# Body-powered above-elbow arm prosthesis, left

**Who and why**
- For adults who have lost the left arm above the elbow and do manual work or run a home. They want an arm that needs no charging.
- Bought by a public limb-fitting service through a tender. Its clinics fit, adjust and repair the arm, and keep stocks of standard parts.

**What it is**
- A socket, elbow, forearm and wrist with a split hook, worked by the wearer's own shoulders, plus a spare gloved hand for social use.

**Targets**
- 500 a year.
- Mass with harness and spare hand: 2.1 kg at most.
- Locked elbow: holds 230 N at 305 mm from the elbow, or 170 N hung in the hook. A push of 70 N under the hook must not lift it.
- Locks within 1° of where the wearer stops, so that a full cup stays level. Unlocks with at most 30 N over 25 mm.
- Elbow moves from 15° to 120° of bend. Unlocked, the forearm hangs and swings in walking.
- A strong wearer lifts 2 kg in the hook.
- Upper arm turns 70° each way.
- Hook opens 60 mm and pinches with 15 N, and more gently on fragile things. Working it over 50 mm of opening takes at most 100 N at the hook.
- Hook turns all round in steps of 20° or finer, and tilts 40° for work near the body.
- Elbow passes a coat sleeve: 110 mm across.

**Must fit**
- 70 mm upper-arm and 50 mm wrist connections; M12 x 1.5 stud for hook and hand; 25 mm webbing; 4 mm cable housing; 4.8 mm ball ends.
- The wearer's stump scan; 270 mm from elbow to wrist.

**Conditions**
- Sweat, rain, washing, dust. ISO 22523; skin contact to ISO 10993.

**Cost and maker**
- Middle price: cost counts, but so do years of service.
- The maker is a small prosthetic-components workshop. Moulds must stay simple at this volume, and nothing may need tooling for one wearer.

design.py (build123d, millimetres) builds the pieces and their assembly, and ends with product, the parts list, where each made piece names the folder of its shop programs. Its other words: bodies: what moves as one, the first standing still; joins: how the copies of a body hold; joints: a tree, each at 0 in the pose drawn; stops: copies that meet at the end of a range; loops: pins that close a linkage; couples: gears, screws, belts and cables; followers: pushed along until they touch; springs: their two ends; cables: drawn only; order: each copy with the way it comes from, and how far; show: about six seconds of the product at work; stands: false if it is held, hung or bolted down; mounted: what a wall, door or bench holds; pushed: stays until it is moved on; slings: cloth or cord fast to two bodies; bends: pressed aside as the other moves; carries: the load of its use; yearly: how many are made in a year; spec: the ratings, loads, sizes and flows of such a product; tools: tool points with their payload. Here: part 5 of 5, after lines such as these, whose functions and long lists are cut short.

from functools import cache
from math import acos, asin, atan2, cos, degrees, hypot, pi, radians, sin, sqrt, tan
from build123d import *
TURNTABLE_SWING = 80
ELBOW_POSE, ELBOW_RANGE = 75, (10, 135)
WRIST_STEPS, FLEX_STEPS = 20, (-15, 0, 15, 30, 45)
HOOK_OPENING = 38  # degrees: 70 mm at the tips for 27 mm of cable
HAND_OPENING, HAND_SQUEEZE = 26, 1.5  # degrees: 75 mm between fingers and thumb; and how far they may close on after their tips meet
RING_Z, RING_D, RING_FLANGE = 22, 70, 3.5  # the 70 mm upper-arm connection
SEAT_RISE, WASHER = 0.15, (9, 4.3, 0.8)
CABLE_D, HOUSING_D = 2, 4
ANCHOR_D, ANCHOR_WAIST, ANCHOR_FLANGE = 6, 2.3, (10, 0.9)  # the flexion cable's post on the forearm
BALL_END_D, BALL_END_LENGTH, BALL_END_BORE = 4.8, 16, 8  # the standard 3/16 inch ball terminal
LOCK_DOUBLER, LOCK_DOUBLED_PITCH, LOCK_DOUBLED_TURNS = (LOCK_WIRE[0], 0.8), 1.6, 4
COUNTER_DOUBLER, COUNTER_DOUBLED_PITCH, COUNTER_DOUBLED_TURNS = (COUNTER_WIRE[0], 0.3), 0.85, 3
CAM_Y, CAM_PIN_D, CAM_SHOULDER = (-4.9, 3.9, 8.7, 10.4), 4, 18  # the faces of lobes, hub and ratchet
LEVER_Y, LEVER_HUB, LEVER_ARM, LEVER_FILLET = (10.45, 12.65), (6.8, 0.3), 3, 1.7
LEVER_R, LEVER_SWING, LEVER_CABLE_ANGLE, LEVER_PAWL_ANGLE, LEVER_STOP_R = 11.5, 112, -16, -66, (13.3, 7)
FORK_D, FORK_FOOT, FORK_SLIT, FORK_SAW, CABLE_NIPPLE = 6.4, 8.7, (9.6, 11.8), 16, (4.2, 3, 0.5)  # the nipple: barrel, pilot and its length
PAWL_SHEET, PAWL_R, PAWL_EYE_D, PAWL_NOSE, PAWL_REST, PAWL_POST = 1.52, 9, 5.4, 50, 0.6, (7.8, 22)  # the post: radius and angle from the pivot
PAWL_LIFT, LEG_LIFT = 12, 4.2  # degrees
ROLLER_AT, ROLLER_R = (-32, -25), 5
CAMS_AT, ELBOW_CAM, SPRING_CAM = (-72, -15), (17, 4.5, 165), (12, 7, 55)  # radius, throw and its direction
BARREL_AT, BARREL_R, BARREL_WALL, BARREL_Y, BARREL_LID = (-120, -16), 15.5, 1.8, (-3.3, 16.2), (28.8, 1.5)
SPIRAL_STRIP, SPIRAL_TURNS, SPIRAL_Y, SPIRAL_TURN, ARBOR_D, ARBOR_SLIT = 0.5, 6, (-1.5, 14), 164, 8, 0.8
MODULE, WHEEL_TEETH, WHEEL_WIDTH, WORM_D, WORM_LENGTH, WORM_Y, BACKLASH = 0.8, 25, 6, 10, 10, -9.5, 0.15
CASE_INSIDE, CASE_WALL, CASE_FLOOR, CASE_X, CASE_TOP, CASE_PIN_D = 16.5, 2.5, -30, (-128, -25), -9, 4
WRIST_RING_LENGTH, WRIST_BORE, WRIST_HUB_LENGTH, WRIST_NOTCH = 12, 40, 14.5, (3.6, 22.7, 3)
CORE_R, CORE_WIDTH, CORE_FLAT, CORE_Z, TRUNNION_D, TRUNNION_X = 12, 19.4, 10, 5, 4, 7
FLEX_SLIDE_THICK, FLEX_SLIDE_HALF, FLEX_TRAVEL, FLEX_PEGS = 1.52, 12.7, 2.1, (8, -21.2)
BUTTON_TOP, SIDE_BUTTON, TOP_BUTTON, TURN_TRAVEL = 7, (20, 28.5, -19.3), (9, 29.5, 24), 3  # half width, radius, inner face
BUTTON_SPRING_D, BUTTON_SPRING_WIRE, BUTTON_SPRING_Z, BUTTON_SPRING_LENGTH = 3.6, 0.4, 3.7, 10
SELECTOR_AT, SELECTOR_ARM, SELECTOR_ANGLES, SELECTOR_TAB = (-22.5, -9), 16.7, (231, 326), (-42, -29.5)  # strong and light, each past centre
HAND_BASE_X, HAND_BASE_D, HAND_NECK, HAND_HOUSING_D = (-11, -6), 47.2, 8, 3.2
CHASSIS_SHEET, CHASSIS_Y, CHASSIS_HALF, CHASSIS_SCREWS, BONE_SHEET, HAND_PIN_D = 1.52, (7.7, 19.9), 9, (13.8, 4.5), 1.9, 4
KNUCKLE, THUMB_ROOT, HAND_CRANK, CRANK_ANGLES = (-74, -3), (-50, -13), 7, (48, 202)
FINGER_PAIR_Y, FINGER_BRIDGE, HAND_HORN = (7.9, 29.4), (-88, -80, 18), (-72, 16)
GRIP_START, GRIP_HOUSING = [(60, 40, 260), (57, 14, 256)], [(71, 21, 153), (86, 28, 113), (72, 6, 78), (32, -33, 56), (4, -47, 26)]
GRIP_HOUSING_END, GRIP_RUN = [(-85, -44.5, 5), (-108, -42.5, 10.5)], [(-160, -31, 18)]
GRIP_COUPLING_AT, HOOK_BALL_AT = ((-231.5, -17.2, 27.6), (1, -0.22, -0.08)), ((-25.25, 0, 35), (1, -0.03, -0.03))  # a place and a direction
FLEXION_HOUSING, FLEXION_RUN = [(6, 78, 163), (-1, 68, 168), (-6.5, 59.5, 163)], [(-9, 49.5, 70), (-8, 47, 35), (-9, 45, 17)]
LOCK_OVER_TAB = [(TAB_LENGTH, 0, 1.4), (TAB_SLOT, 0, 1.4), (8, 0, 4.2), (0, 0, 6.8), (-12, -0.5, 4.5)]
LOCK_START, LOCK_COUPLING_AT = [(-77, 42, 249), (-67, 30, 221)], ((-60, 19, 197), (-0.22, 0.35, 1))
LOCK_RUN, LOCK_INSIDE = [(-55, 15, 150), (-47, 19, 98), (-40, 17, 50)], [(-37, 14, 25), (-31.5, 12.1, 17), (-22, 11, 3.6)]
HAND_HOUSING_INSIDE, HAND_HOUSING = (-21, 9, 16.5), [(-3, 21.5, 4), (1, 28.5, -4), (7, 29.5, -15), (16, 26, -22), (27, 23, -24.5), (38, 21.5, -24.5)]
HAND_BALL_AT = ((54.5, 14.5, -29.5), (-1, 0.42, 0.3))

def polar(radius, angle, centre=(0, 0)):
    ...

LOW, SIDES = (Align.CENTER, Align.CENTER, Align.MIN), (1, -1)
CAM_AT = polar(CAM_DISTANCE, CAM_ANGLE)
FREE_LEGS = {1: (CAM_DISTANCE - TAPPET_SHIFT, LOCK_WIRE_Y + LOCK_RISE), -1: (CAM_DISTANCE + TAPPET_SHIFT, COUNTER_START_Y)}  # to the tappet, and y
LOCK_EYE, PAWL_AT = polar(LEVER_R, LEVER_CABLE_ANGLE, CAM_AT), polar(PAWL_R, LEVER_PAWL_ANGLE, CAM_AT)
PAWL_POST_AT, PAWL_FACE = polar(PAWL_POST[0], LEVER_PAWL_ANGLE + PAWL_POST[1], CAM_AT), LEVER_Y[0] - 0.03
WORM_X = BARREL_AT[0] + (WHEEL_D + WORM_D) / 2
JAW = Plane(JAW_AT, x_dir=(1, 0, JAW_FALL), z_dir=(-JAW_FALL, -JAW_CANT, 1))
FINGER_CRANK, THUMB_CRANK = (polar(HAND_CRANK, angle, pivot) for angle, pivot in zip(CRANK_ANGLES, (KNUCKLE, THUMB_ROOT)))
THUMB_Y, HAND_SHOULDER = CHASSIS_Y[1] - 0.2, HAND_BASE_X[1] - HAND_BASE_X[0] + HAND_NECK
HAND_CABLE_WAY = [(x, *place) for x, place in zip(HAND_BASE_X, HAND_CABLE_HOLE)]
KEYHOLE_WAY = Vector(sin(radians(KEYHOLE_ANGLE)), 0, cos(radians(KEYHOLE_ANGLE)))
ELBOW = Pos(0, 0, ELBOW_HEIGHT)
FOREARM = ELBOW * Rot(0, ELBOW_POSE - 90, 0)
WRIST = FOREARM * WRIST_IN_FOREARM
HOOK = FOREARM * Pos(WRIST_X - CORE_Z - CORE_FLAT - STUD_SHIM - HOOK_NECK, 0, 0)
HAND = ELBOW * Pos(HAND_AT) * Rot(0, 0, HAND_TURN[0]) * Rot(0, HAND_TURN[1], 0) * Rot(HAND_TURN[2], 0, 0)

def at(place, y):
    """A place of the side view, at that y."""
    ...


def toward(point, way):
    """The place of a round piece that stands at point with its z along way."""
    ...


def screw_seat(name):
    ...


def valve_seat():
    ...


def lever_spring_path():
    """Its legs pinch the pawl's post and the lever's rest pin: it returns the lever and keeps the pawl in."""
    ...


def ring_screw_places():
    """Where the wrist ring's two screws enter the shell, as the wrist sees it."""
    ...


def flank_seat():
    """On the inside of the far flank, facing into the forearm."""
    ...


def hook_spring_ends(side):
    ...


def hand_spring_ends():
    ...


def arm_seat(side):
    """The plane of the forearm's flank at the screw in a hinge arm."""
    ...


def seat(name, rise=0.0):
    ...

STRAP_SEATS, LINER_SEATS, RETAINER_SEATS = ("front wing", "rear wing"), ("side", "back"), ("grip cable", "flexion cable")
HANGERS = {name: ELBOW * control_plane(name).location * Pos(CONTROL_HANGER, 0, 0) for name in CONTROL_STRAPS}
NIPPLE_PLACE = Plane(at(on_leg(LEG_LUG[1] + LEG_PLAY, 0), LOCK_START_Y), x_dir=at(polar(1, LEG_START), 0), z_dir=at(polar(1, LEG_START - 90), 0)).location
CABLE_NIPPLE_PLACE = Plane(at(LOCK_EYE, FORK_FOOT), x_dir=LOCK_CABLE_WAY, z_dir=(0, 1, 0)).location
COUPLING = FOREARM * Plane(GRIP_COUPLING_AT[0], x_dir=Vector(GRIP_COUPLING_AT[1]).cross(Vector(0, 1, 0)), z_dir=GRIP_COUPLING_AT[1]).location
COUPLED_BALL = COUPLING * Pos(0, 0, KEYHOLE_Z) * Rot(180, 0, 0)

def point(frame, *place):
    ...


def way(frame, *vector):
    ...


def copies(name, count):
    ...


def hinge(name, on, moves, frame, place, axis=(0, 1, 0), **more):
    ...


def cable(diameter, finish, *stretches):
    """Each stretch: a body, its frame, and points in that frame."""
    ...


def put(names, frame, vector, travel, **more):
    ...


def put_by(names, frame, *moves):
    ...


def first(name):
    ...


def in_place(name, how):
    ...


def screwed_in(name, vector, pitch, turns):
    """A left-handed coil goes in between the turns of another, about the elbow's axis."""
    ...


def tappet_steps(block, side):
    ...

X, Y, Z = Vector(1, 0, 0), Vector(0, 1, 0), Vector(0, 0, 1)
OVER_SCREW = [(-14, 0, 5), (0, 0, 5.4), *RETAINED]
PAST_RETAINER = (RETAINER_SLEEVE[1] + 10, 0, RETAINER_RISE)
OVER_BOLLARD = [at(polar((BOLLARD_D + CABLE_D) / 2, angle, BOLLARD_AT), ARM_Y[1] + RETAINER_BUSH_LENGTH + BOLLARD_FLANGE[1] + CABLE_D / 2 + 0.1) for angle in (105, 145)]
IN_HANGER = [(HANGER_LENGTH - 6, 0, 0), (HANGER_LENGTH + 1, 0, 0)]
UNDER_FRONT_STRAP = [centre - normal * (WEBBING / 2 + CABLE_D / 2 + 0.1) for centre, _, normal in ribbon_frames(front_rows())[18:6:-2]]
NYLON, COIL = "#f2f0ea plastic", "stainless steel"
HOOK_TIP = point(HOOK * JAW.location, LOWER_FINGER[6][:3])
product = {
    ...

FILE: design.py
    "bodies": {
        "socket": ["Outer socket-1"],
        "elbow": ["Inner frame-1", "Outer frame-1", *copies("Clamp screw", 2), *copies("Elbow bush", 2), *copies("Bumper", 2),
                  "Disc springs-1", "Friction liner-1", "Lock spring-1", "Lock nipple-1", "Counter spring-1", "Counter pin-1", "Back stop-1", "Cam screw-1", "Rest pin-1",
                  "Stroke pin-1", "Lever spring-1", "Inner collar-1", "Outer collar-1", *copies("Collar screw", 2), "Elbow ball-1",
                  *copies("Ball screw", 2), "Belt clamp-1",
                  "Belt screw-1", "Elbow belt-1", "Lock doubler-1", "Counter doubler-1"],
        "lock leg": ["Lock block-1", "Tappet-1", "Tappet nut-1"],
        "counter leg": ["Counter block-1", "Tappet-2", "Tappet nut-2"],
        "lock lever": ["Lock lever-1", "Pawl pin-1"],
        "cable nipple": ["Cable nipple-1"],
        "pawl": ["Pawl-1", "Pawl post-1"],
        "toggle cam": ["Toggle cam-1"],
        "forearm": ["Axle-1", "Stop dog-1", *copies("Hinge arm", 2), *copies("End screw", 2), *copies("Hinge cap", 2), "Forearm shell-1", "Balancer case-1",
                    *copies("Drive hub", 2), *copies("Case screw", 2), *copies("Ring screw", 2),
                    *copies("Case pin", 3), "Spring belt-1", "Wrist ring-1", "Forearm retainer-1", "Retainer bush-1", "Retainer screw-1", "Cable anchor-1",
                    "Anchor screw-1", "Cable bollard-1", "Bollard screw-1", "Flank plug-1",
                    "Grip coupling-1", "Ball end-3"],  # coupling and ball end travel 27 mm along the forearm with their cable
        "roller": ["Belt roller-1"],
        "cams": ["Balancer cams-1"],
        "barrel": ["Spring barrel-1", "Barrel lid-1"],
        "arbor": ["Worm wheel-1", "Spiral spring-1"],
        "worm": ["Worm-1", "Thumbwheel-1", "Thumbwheel screw-1"],
        "wrist": ["Wrist hub-1", "Wrist head-1", *copies("Wrist screw", 4), *copies("Trunnion", 2), "Core stop-1", *copies("Button spring", 2), "Wrist cap-1"],
        "turn lock": ["Top button-1"],
        "flex lock": ["Flex slide-1", "Side button-1"],
        "hook": ["Wrist core-1", "Stud screw-1", "Hook frame-1", "Stud shim-1", "Lower finger-1", "Hook pivot-1", "Pivot clip-1", "Selector pin-1", *copies("Hook spring", 2)],
        "hook finger": ["Hook lever-1", "Upper finger-1", "Hook bush-1", "Spring bar-1", "Spring post-1", "Spring post-2", "Spring cap-1", "Spring cap-2", "Ball end-1"],
        "selector": ["Spring selector-1", "Spring bar-2", "Spring post-3", "Spring post-4", "Spring cap-3", "Spring cap-4"],
        "hand fingers": ["Finger pair-1"],
        "hand thumb": ["Thumb-1", "Tail pin-1"],
        "hand link": ["Hand link-1", *copies("Link pin", 2)]},
    "joins": [
        ["Outer socket-1", "Lamination ring-1", "glue"], ["Turntable stop-1", "Lamination ring-1", "press"],
        # Ring cap and barrel lid are only pushed in lightly: the socket's lip and the worm wheel's shoulder keep them there
        ["Ring cap-1", "Lamination ring-1", "press"], ["Barrel lid-1", "Spring barrel-1", "press"],
        ["Brim-1", "Inner socket-1", "glue"], ["Valve tube-1", "Outer socket-1", "glue"], ["Valve plug-1", "Valve tube-1", "press"],
        ["Front strap-1", "Strap tab-1", "sew"], ["Rear strap-1", "Strap tab-2", "sew"], ["Strap sleeve-1", "Front strap-1", "sew"],
        ["Armpit pad-1", "Armpit strap-1", "sew"], ["Flexion strap-1", "Armpit strap-1", "sew"], ["Front strap-1", "Lock strap-1", "sew"],
        *([name, "Harness ring-1", "linked"] for name in ("Lock strap-1", "Rear strap-1", "Armpit strap-1", "Grip strap-1")),
        ["Buckle-2", "Grip strap-1", "clamp"], ["Buckle-3", "Flexion strap-1", "clamp"], ["Buckle-4", "Lock strap-1", "clamp"],
        ["Lock nipple-1", "Lock spring-1", "braze"], ["Counter pin-1", "Counter spring-1", "braze"], ["Counter pin-1", "Inner frame-1", "glue"],
        ["Lock block-1", "Lock spring-1", "braze"], ["Counter block-1", "Counter spring-1", "braze"],
        ["Lock doubler-1", "Lock spring-1", "braze"], ["Lock nipple-1", "Lock doubler-1", "braze"], ["Counter doubler-1", "Counter spring-1", "braze"],
        ["Ball end-3", "Grip coupling-1", "linked"],  # a ball in a keyhole, unhooked by hand to change hook for hand
        ["Elbow bush-1", "Inner frame-1", "press"], ["Elbow bush-2", "Outer frame-1", "press"], ["Back stop-1", "Outer frame-1", "press"],
        *([name, "Inner frame-1", "glue"] for name in copies("Bumper", 2)), *([name, "Inner frame-1", "press"] for name in ("Rest pin-1", "Stroke pin-1")),
        ["Pawl pin-1", "Lock lever-1", "press"], ["Pawl post-1", "Pawl-1", "press"],
        *([name, "Forearm shell-1", "glue"] for name in (*copies("Hinge arm", 2), "Wrist ring-1")), ["Flank plug-1", "Forearm shell-1", "press"],
        *([*pair, "press"] for pair in zip(copies("Hinge cap", 2), copies("End screw", 2))),
        *([name, "Balancer case-1", "press"] for name in copies("Case pin", 3)),
        *([name, "Wrist head-1", "press"] for name in copies("Trunnion", 2)), ["Core stop-1", "Wrist hub-1", "press"], ["Wrist cap-1", "Wrist head-1", "snap"],
        ["Side button-1", "Flex slide-1", "press"],
        # Hook frame and lower finger are aged together after brazing
        ["Lower finger-1", "Hook frame-1", "braze"], ["Upper finger-1", "Hook lever-1", "braze"], ["Hook bush-1", "Hook lever-1", "press"],
        ["Selector pin-1", "Hook frame-1", "press"], ["Stud shim-1", "Hook frame-1", "glue"], ["Stud shim-2", "Hand base-1", "glue"],
        ["Spring bar-1", "Hook lever-1", "press"], ["Spring bar-2", "Spring selector-1", "press"],
        *([name, f"Spring bar-{k // 2 + 1}", "press"] for k, name in enumerate(copies("Spring post", 4))),
        *([name, "Hand chassis-1", "press"] for name in ("Knuckle pin-1", "Thumb pin-1", "Hand spring pin-1")),
        *([name, "Hand link-1", "press"] for name in copies("Link pin", 2)), ["Tail pin-1", "Thumb-1", "press"]],
    "joints": [
        hinge("turntable", "socket", "elbow", ELBOW, (0, 0, RING_Z), Z, range=[-TURNTABLE_SWING, TURNTABLE_SWING], after={"elbow": 25},
              holds_by=["Friction liner-1", "Turntable neck-1"]),
        # The lock spring holds the forearm against sinking and the counter spring against rising; the lock lever frees both
        hinge("elbow", "elbow", "forearm", ELBOW, (0, 0, 0), range=[angle - ELBOW_POSE for angle in ELBOW_RANGE], holds_by=["Lock spring-1", "Axle-1"]),
        hinge("lock lever", "elbow", "lock lever", ELBOW, at(CAM_AT, sum(LEVER_Y) / 2), -Y, range=[0, LEVER_SWING]),
        hinge("cable nipple", "lock lever", "cable nipple", ELBOW, at(LOCK_EYE, sum(FORK_SLIT) / 2)),
        hinge("pawl", "lock lever", "pawl", ELBOW, at(PAWL_AT, PAWL_FACE - PAWL_SHEET / 2), range=[0, PAWL_LIFT]),
        hinge("toggle", "elbow", "toggle cam", ELBOW, at(CAM_AT, CAM_Y[2]), -Y),
        # A free leg that is lifted turns about the axle, as its coils unwind.
        *(hinge(name, "elbow", name, ELBOW, (0, FREE_LEGS[side][1], 0), Y * side, range=[0, LEG_LIFT], flexes=spring)
          for name, spring, side in (("lock leg", "Lock spring-1", 1), ("counter leg", "Counter spring-1", -1))),
        hinge("roller", "forearm", "roller", FOREARM, at(ROLLER_AT, 0)),
        hinge("cams", "forearm", "cams", FOREARM, at(CAMS_AT, 0)),
        hinge("barrel", "forearm", "barrel", FOREARM, at(BARREL_AT, sum(BARREL_Y) / 2)),
        hinge("arbor", "forearm", "arbor", FOREARM, at(BARREL_AT, 0)),
        hinge("preload", "forearm", "worm", FOREARM, (WORM_X, WORM_Y, CASE_FLOOR), Z),
        hinge("wrist turn", "forearm", "wrist", WRIST, (0, 0, -WRIST_RING_LENGTH / 2), Z, after={"turn lock": TURN_TRAVEL}, holds_by=["Top button-1", "Wrist ring-1"]),
        {"name": "turn lock", "type": "slide", "on": "wrist", "moves": "turn lock", "at": point(WRIST, TOP_BUTTON[2], 0, 3), "axis": way(WRIST, -X),
         "range": [0, TURN_TRAVEL]},
        {"name": "flex lock", "type": "slide", "on": "wrist", "moves": "flex lock", "at": point(WRIST, 0, 0, 1), "axis": way(WRIST, Y), "range": [0, FLEX_TRAVEL]},
        # The hook has all five steps. The hand swings free to 15 degrees either way, folds its soft cuff at 30, and is too wide for 45
        hinge("wrist flexion", "wrist", "hook", WRIST, (0, 0, CORE_Z), -X, range=[FLEX_STEPS[0], FLEX_STEPS[-1]], after={"flex lock": FLEX_TRAVEL},
              holds_by=["Flex slide-1", "Wrist core-1"]),
        hinge("hook", "hook", "hook finger", HOOK, (0, 0, 0), range=[0, HOOK_OPENING]),
        hinge("selector", "hook", "selector", HOOK, at(SELECTOR_AT, 0), -Y, range=[0, SELECTOR_ANGLES[1] - SELECTOR_ANGLES[0]],
              holds_by=["Spring post-3", "Hook frame-1"]),
        # At 0 the tips meet and take the spring's force; the stop lies beyond, for a hand without its glove.
        hinge("hand thumb", "socket", "hand thumb", HAND, at(THUMB_ROOT, THUMB_Y - 1), -Y, range=[-HAND_SQUEEZE, HAND_OPENING]),
        hinge("hand fingers", "socket", "hand fingers", HAND, at(KNUCKLE, sum(FINGER_PAIR_Y) / 2)),
        hinge("hand link", "hand thumb", "hand link", HAND, at(THUMB_CRANK, THUMB_Y - 1))],
    "loops": [{"between": ["hand link", "hand fingers"], "at": point(HAND, at(FINGER_CRANK, FINGER_PAIR_Y[0] + 1)), "axis": way(HAND, Y)}],
    "stops": [{"joint": joint, "at": angle, "between": list(pair)} for joint, angle, *pair in (
        ("turntable", -TURNTABLE_SWING, "Turntable stop-1", "Inner frame-1"), ("turntable", TURNTABLE_SWING, "Turntable stop-1", "Inner frame-1"),
        ("elbow", ELBOW_RANGE[0] - ELBOW_POSE, "Stop dog-1", "Inner frame-1"), ("elbow", ELBOW_RANGE[1] - ELBOW_POSE, "Stop dog-1", "Inner frame-1"),
        ("lock lever", 0, "Lock lever-1", "Rest pin-1"), ("lock lever", LEVER_SWING, "Lock lever-1", "Stroke pin-1"),
        ("turn lock", 0, "Top button-1", "Wrist ring-1"), ("turn lock", TURN_TRAVEL, "Top button-1", "Wrist head-1"),
        ("flex lock", 0, "Flex slide-1", "Wrist core-1"), ("flex lock", FLEX_TRAVEL, "Side button-1", "Wrist head-1"),
        ("wrist flexion", FLEX_STEPS[0], "Wrist core-1", "Core stop-1"), ("wrist flexion", FLEX_STEPS[-1], "Wrist core-1", "Core stop-1"),
        ("hook", 0, "Upper finger-1", "Lower finger-1"), ("hook", HOOK_OPENING, "Hook lever-1", "Hook frame-1"),
        ("selector", 0, "Spring post-3", "Hook frame-1"), ("selector", SELECTOR_ANGLES[1] - SELECTOR_ANGLES[0], "Spring post-3", "Hook frame-1"),
        ("hand thumb", -HAND_SQUEEZE, "Tail pin-1", "Hand chassis-1"), ("hand thumb", HAND_OPENING, "Tail pin-1", "Hand chassis-1"))],
    "couples": [
        {"follows": "arbor", "drive": "preload", "ratio": 1 / WHEEL_TEETH, "between": ["Worm wheel-1", "Worm-1"]},
        {"follows": "cams", "drive": "elbow", "between": ["Balancer cams-1", "Elbow ball-1"], "belt": "Elbow belt-1", "crossed": True},
        {"follows": "roller", "drive": "elbow", "between": ["Belt roller-1", "Elbow ball-1"], "belt": "Elbow belt-1"},
        {"follows": "barrel", "drive": "cams", "between": ["Spring barrel-1", "Balancer cams-1"], "belt": "Spring belt-1", "crossed": True}],
    "slings": [["Elbow belt-1", "elbow", "forearm"], ["Spring belt-1", "cams", "barrel"]],
    "followers": [{"joint": "toggle", "between": ["Toggle cam-1", "Pawl-1"], "pushed": True},
                  *({"joint": joint, "between": [name, "Toggle cam-1"], "toward": -1} for joint, name in zip(("lock leg", "counter leg"), copies("Tappet", 2)))],
    "bends": [*([name, "Stop dog-1"] for name in copies("Bumper", 2)),
              ["Inner hand-1", "Finger pair-1"], ["Inner hand-1", "Thumb-1"], ["Glove-1", "Finger pair-1"], ["Glove-1", "Thumb-1"]],
    "springs": [
        {"copy": "Lever spring-1", "from": ["pawl", point(ELBOW, lever_spring_path()[0] @ 0)], "to": ["elbow", point(ELBOW, lever_spring_path()[-1] @ 1)]},
        {"copy": "Button spring-1", "from": ["wrist", point(WRIST, TRUNNION_X + 8, 0, BUTTON_SPRING_Z)],
         "to": ["turn lock", point(WRIST, TRUNNION_X + 8 + BUTTON_SPRING_LENGTH, 0, BUTTON_SPRING_Z)]},
        {"copy": "Button spring-2", "from": ["wrist", point(WRIST, 0, SIDE_BUTTON[2] + FLEX_TRAVEL, BUTTON_SPRING_Z)],
         "to": ["flex lock", point(WRIST, 0, SIDE_BUTTON[2] + FLEX_TRAVEL - BUTTON_SPRING_LENGTH, BUTTON_SPRING_Z)]},
        *({"copy": name, "from": ["selector", point(HOOK, hook_spring_ends(side)[0])], "to": ["hook finger", point(HOOK, hook_spring_ends(side)[1])]}
          for name, side in zip(copies("Hook spring", 2), SIDES)),
        {"copy": "Spiral spring-1", "from": ["arbor", point(FOREARM, at(polar(ARBOR_D / 2 - 1, SPIRAL_TURN, BARREL_AT), 6))],
         "to": ["barrel", point(FOREARM, at(polar(BARREL_R - BARREL_WALL - 1, SPIRAL_TURN, BARREL_AT), 6))]},
        {"copy": "Hand spring-1", "from": ["socket", point(HAND, hand_spring_ends()[0])], "to": ["hand thumb", point(HAND, hand_spring_ends()[1])]}],
    # The arm has no electrics. The harness pulls three cables: grip, flexion and lock. The spare hand has a short one of its own.
    # Each starts in the hanger of its own control strap. The lock cable is screwed into its nipple; the flexion cable ends in a crimped loop round its anchor.
    "cables": [
        cable(HOUSING_D, COIL, ("socket", ELBOW, *GRIP_START), ("socket", seat("grip cable", SEAT_RISE), *OVER_SCREW), ("socket", ELBOW, *GRIP_HOUSING),
              ("forearm", FOREARM * arm_seat(-1).location, (-21, -6, 5.5), *OVER_SCREW[1:]), ("forearm", FOREARM, *GRIP_HOUSING_END)),
        cable(CABLE_D, NYLON, ("socket", HANGERS["grip"], *IN_HANGER), ("socket", ELBOW, GRIP_START[0])),
        cable(CABLE_D, NYLON, ("forearm", FOREARM, GRIP_HOUSING_END[-1], *GRIP_RUN), ("forearm", COUPLING, (0, 0, 17), (0, 0, 8))),
        cable(CABLE_D, NYLON, ("forearm", COUPLED_BALL, (0, 0, BALL_END_LENGTH - 6), (0, 0, BALL_END_LENGTH)),
              ("hook finger", HOOK * toward(*HOOK_BALL_AT), (0, 0, BALL_END_LENGTH), (0, 0, BALL_END_LENGTH - 6))),
        cable(CABLE_D, NYLON, ("socket", HANGERS["flexion"], *IN_HANGER), ("socket", ELBOW, FLEXION_HOUSING[0])),
        cable(HOUSING_D, COIL, ("socket", ELBOW, *FLEXION_HOUSING), ("socket", seat("flexion cable", SEAT_RISE), *OVER_SCREW, PAST_RETAINER)),
        cable(CABLE_D, NYLON, ("socket", seat("flexion cable", SEAT_RISE), PAST_RETAINER), ("socket", ELBOW, *FLEXION_RUN), ("forearm", FOREARM, *OVER_BOLLARD),
              ("forearm", FOREARM * arm_seat(1).location, (-(ANCHOR_D + CABLE_D) / 2, 0, ANCHOR_WAIST / 2))),
        cable(CABLE_D, NYLON, ("socket", HANGERS["lock"], *IN_HANGER), ("socket", ELBOW, *UNDER_FRONT_STRAP), ("socket", seat("front wing"), *LOCK_OVER_TAB),
              ("socket", ELBOW, *LOCK_START), ("socket", ELBOW * toward(*LOCK_COUPLING_AT), (0, 0, 9), (0, 0, 3))),
        cable(CABLE_D, NYLON, ("socket", ELBOW * toward(*LOCK_COUPLING_AT), (0, 0, -3), (0, 0, -9)), ("socket", ELBOW, *LOCK_RUN),
              ("elbow", ELBOW, *LOCK_INSIDE), ("cable nipple", ELBOW * CABLE_NIPPLE_PLACE, *((x, 0, sum(FORK_SLIT) / 2 - FORK_FOOT) for x in (4, -1.5)))),
        cable(HAND_HOUSING_D, COIL, ("socket", HAND, HAND_HOUSING_INSIDE, *HAND_CABLE_WAY, *HAND_HOUSING)),
        cable(CABLE_D, NYLON, ("hand fingers", HAND, at(HAND_HORN, FINGER_PAIR_Y[0] + BONE_SHEET + 1.2)),
              ("socket", HAND, (-45, 10.5, 16.7), HAND_HOUSING_INSIDE)),
        cable(CABLE_D, NYLON, ("socket", HAND, HAND_HOUSING[-1]), ("socket", HAND * toward(*HAND_BALL_AT), (0, 0, BALL_END_LENGTH - 6)))],
    "order": [
        first("Inner frame-1"),
        put("Elbow bush-1", ELBOW, Y, 10), put(copies("Bumper", 2), ELBOW, Y, 10),
        put(["Rest pin-1", "Stroke pin-1"], ELBOW, -Y, 15),
        {"group": "lever", "steps": [
            {"group": "pawl", "steps": [first("Pawl-1"), put("Pawl post-1", ELBOW, -Y, 6)]},
            first("Lock lever-1"), put("Cable nipple-1", ELBOW, Y, 8), put("@pawl", ELBOW, -Y, 8), put("Pawl pin-1", ELBOW, -Y, 10)]},
        put("@lever", ELBOW, -Y, 20), put("Lever spring-1", ELBOW, -Y, 20), put("Toggle cam-1", ELBOW, -Y, 25), put("Cam screw-1", ELBOW, -Y, 25),
        {"group": "axle", "steps": [
            {"group": "counter spring", "steps": [
                first("Counter spring-1"), screwed_in("Counter doubler-1", Y, COUNTER_DOUBLED_PITCH, COUNTER_DOUBLED_TURNS),
                put("Counter pin-1", ELBOW, Y, 12), *tappet_steps("Counter block-1", -1)]},
            {"group": "lock spring", "steps": [
                first("Lock spring-1"), screwed_in("Lock doubler-1", -Y, LOCK_DOUBLED_PITCH, LOCK_DOUBLED_TURNS),
                put("Lock nipple-1", ELBOW * NIPPLE_PLACE, Z, 6), *tappet_steps("Lock block-1", 1)]},
            first("Axle-1"), put("@counter spring", ELBOW, -Y, 50), put("@lock spring", ELBOW, -Y, 50)]},
        put("@axle", ELBOW, -Y, 70),
        put("Stop dog-1", ELBOW, Y, 25),
        {"group": "neck", "steps": [first("Turntable neck-1"), put("Friction liner-1", ELBOW, -Z, 10)]}, put("@neck", ELBOW, -Y, 70),
        {"group": "outer frame", "steps": [first("Outer frame-1"), put("Elbow bush-2", ELBOW, -Y, 10)]}, put("@outer frame", ELBOW, -Y, 50),
        put("Back stop-1", ELBOW, -Z, 20), put("Disc springs-1", ELBOW, -Y, 30), put(copies("Clamp screw", 2), ELBOW, -Y, 30),
        put("Elbow ball-1", ELBOW, -Z, 40), put(copies("Ball screw", 2), ELBOW, -Z, 25),
        put("Inner collar-1", ELBOW, Y, 45), put("Outer collar-1", ELBOW, -Y, 45), put("Collar screw-1", ELBOW, Y, 15), put("Collar screw-2", ELBOW, -Y, 15),
        *(put(name, ELBOW, Y * side, 25) for name, side in zip(copies("Drive hub", 2), SIDES)),
        {"group": "forearm", "steps": [
            {"group": "balancer", "steps": [
                first("Balancer case-1"), put("Worm-1", FOREARM, Z, 30),
                {"group": "barrel", "steps": [first("Worm wheel-1"), put("Barrel lid-1", FOREARM, Y, 25), put("Spiral spring-1", FOREARM, Y, 25),
                                              put("Spring barrel-1", FOREARM, Y, 25)]},
                put("@barrel", FOREARM, -X, 30), put("Case pin-3", FOREARM, Y, 45), put("Balancer cams-1", FOREARM, Z, 30), put("Case pin-2", FOREARM, Y, 45),
                put("Belt roller-1", FOREARM, Z, 20), put("Case pin-1", FOREARM, Y, 45), in_place("Spring belt-1", "wound")]},
            first("Forearm shell-1"), *(put_by(name, FOREARM, Y * -8 * side, X * 110) for name, side in zip(copies("Hinge arm", 2), SIDES)),
            put_by("Flank plug-1", FOREARM, flank_seat().z_dir * 12, X * 110), put_by("@balancer", FOREARM, Z * 8, X * 150), put(copies("Case screw", 2), FOREARM, -Z, 15),
            put("Thumbwheel-1", FOREARM, -Z, 15), put("Thumbwheel screw-1", FOREARM, -Z, 15)]},
        put("@forearm", FOREARM, -X, 110), *(put(name, ELBOW, Y * side, 25) for name, side in zip(copies("End screw", 2), SIDES)),
        in_place("Elbow belt-1", "threaded"), put("Belt clamp-1", ELBOW, -X, 10), put("Belt screw-1", ELBOW, -X, 14),
        *(put(name, ELBOW, Y, 15) for name in ("Hinge cap-1", "Cable anchor-1", "Anchor screw-1", "Cable bollard-1", "Bollard screw-1")),
        *(put(name, ELBOW, -Y, 15) for name in ("Hinge cap-2", "Retainer bush-1", "Forearm retainer-1", "Retainer screw-1")),
        {"group": "wrist", "steps": [
            {"group": "core", "steps": [first("Wrist core-1"), put("Stud screw-1", WRIST, -Y, 8)]},
            first("Wrist head-1"), put("@core", WRIST, Z, 30), put("Trunnion-1", WRIST, X, 25), put("Trunnion-2", WRIST, -X, 25),
            {"group": "flex lock", "steps": [first("Flex slide-1"), put("Side button-1", WRIST, Z, 10), put("Button spring-2", WRIST, Y, 12)]},
            put_by("@flex lock", WRIST, Y * FLEX_TRAVEL, Z * -20), put("Button spring-1", WRIST, X, 15), put("Top button-1", WRIST, X, 15),
            put("Wrist ring-1", WRIST, -Z, 10),
            {"group": "hub", "steps": [first("Wrist hub-1"), put("Core stop-1", WRIST, X, 45)]}, put("@hub", WRIST, -Z, 20), put(copies("Wrist screw", 4), WRIST, Z, 25),
            put("Wrist cap-1", WRIST, Z, 20)]},
        put("@wrist", WRIST, Z, 25), *(put(name, WRIST * place, Z, 10) for name, place in zip(copies("Ring screw", 2), ring_screw_places())),

        {"group": "hook", "steps": [
            first("Hook frame-1"), put("Lower finger-1", HOOK, -JAW.x_dir, 12),
            {"group": "hook finger", "steps": [first("Hook lever-1"), put("Upper finger-1", HOOK, -JAW.x_dir, 12), put("Hook bush-1", HOOK, Y, 12)]},
            put("@hook finger", HOOK, Z, 40), put("Hook pivot-1", HOOK, -Y, 20), put("Pivot clip-1", HOOK, -X, 10), put("Spring selector-1", HOOK, -Z, 25),
            put("Selector pin-1", HOOK, Y, 18), put(copies("Spring bar", 2), HOOK, Y, 30),
            put(["Spring post-1", "Spring post-3"], HOOK, Y, 15), put(["Spring post-2", "Spring post-4"], HOOK, -Y, 15),
            put("Hook spring-1", HOOK, Y, 10), put("Hook spring-2", HOOK, -Y, 10),
            put(["Spring cap-1", "Spring cap-3"], HOOK, Y, 8), put(["Spring cap-2", "Spring cap-4"], HOOK, -Y, 8), put("Stud shim-1", HOOK, X, 15)]},
        put("@hook", HOOK, -X, 20),
        {"group": "socket", "steps": [
            first("Lamination ring-1"), put("Turntable stop-1", ELBOW, -Z, 10), put("Ring cap-1", ELBOW, Z, 25), put("Outer socket-1", ELBOW, Z, 30),
            put("Valve tube-1", ELBOW, valve_seat().z_dir, 25), put("Valve plug-1", ELBOW, valve_seat().z_dir, 15)]},
        put("@socket", ELBOW, Z, 30), put(copies("Neck screw", 4), ELBOW, Z, 300),
        put("Inner socket-1", ELBOW, (0, 0.25, 1), 260), in_place("Brim-1", "opened"),
        *(put_by(name, ELBOW, screw_seat(place).z_dir * -35, Z * 200)
          for name, place in zip((*copies("Flat nut", 4), *copies("Strap nut", 2)), (*LINER_SEATS, *RETAINER_SEATS, *STRAP_SEATS))),
        *(put(name, seat(place), Z, 10)
          for kind, places in (("Liner screw", LINER_SEATS), ("Socket retainer", RETAINER_SEATS), ("Socket screw", RETAINER_SEATS), ("Strap tab", STRAP_SEATS),
                               ("Strap washer", STRAP_SEATS), ("Strap screw", STRAP_SEATS))
          for name, place in zip(copies(kind, 2), places)),
        put("Strap sleeve-1", seat("front wing"), X, 25), put("Harness ring-1", ELBOW, Y, 30),
        put(["Buckle-2", "Buckle-3", "Buckle-4", *copies("Cable hanger", 3)], ELBOW, Y, 20),
        in_place("Lock strap-1", "threaded"), in_place("Front strap-1", "threaded"), in_place("Rear strap-1", "threaded"),
        put("Buckle-1", ELBOW, Y, 30), put("Armpit pad-1", ELBOW, Y, 30), in_place("Armpit strap-1", "threaded"),
        in_place("Grip strap-1", "threaded"), in_place("Flexion strap-1", "threaded"),
        put("Lock coupling-1", ELBOW, -X, 20), put("Grip coupling-1", FOREARM, Z, 20), put("Ball end-1", HOOK, -X, 25),
        put("Ball end-3", COUPLING, KEYHOLE_WAY, 12),
        {"group": "hand", "steps": [
            first("Hand base-1"), put("Stud shim-2", HAND, X, 15), put("Hand chassis-1", HAND, -X, 10), put(copies("Chassis screw", 2), HAND, -X, 70),
            {"group": "fingers", "steps": [
                {"group": "link", "steps": [first("Hand link-1"), put(copies("Link pin", 2), HAND, Y, 14)]},
                first("Finger pair-1"), put("@link", HAND, Y, 4), put("Thumb-1", HAND, Y, 4)]},
            put("@fingers", HAND, -X, 50), put("Hand spacer-1", HAND, -X, 25), put("Hand spacer-2", HAND, -Z, 25), put(["Knuckle pin-1", "Thumb pin-1"], HAND, -Y, 30),
            put("Hand spring-1", HAND, Z, 25), put(["Hand spring pin-1", "Tail pin-1"], HAND, Y, 20), put("Inner hand-1", HAND, -X, 160), put("Glove-1", HAND, -X, 170)]},
        put("@hand", ELBOW, -Y, 60), put("Ball end-2", HAND, X, 20)],
    "show": [
        {"move": {"lock lever": LEVER_SWING}, "seconds": 0.4}, {"move": {"elbow": -25, "hook": HOOK_OPENING}, "seconds": 1.1}, {"move": {"hook": 8}, "seconds": 0.6},
        {"move": {"elbow": 45, "turntable": -45}, "seconds": 1.4}, {"move": {"turn lock": TURN_TRAVEL, "flex lock": FLEX_TRAVEL}, "seconds": 0.3},
        {"move": {"wrist turn": 72, "wrist flexion": 30}, "seconds": 1},
        {"move": {"wrist turn": 0, "wrist flexion": 0, "elbow": 0, "turntable": 0, "hook": 0}, "seconds": 1.4}],
    "tools": [{"on": "Lower finger-1", "at": HOOK_TIP, "payload_kg": 2}],  # estimated: what a strong wearer lifts
    "carries": [{"on": ["Hook pivot-1"], "newtons": 230}],  # the lock's rating, 305 mm from the elbow
    "spec": {"grams": 1900, "mates": [["Wrist core-1", "M12x1.5"], ["Hook frame-1", "M12x1.5"], ["Hand base-1", "M12x1.5"]],
             "loads": [{"on": "Lower finger-1", "newtons": 170, "way": [0, 0, -1], "at": HOOK_TIP}]},  # the same 70 N m, hung in the hook
    "stands": False,
    "mounted": ["Inner socket-1"]}
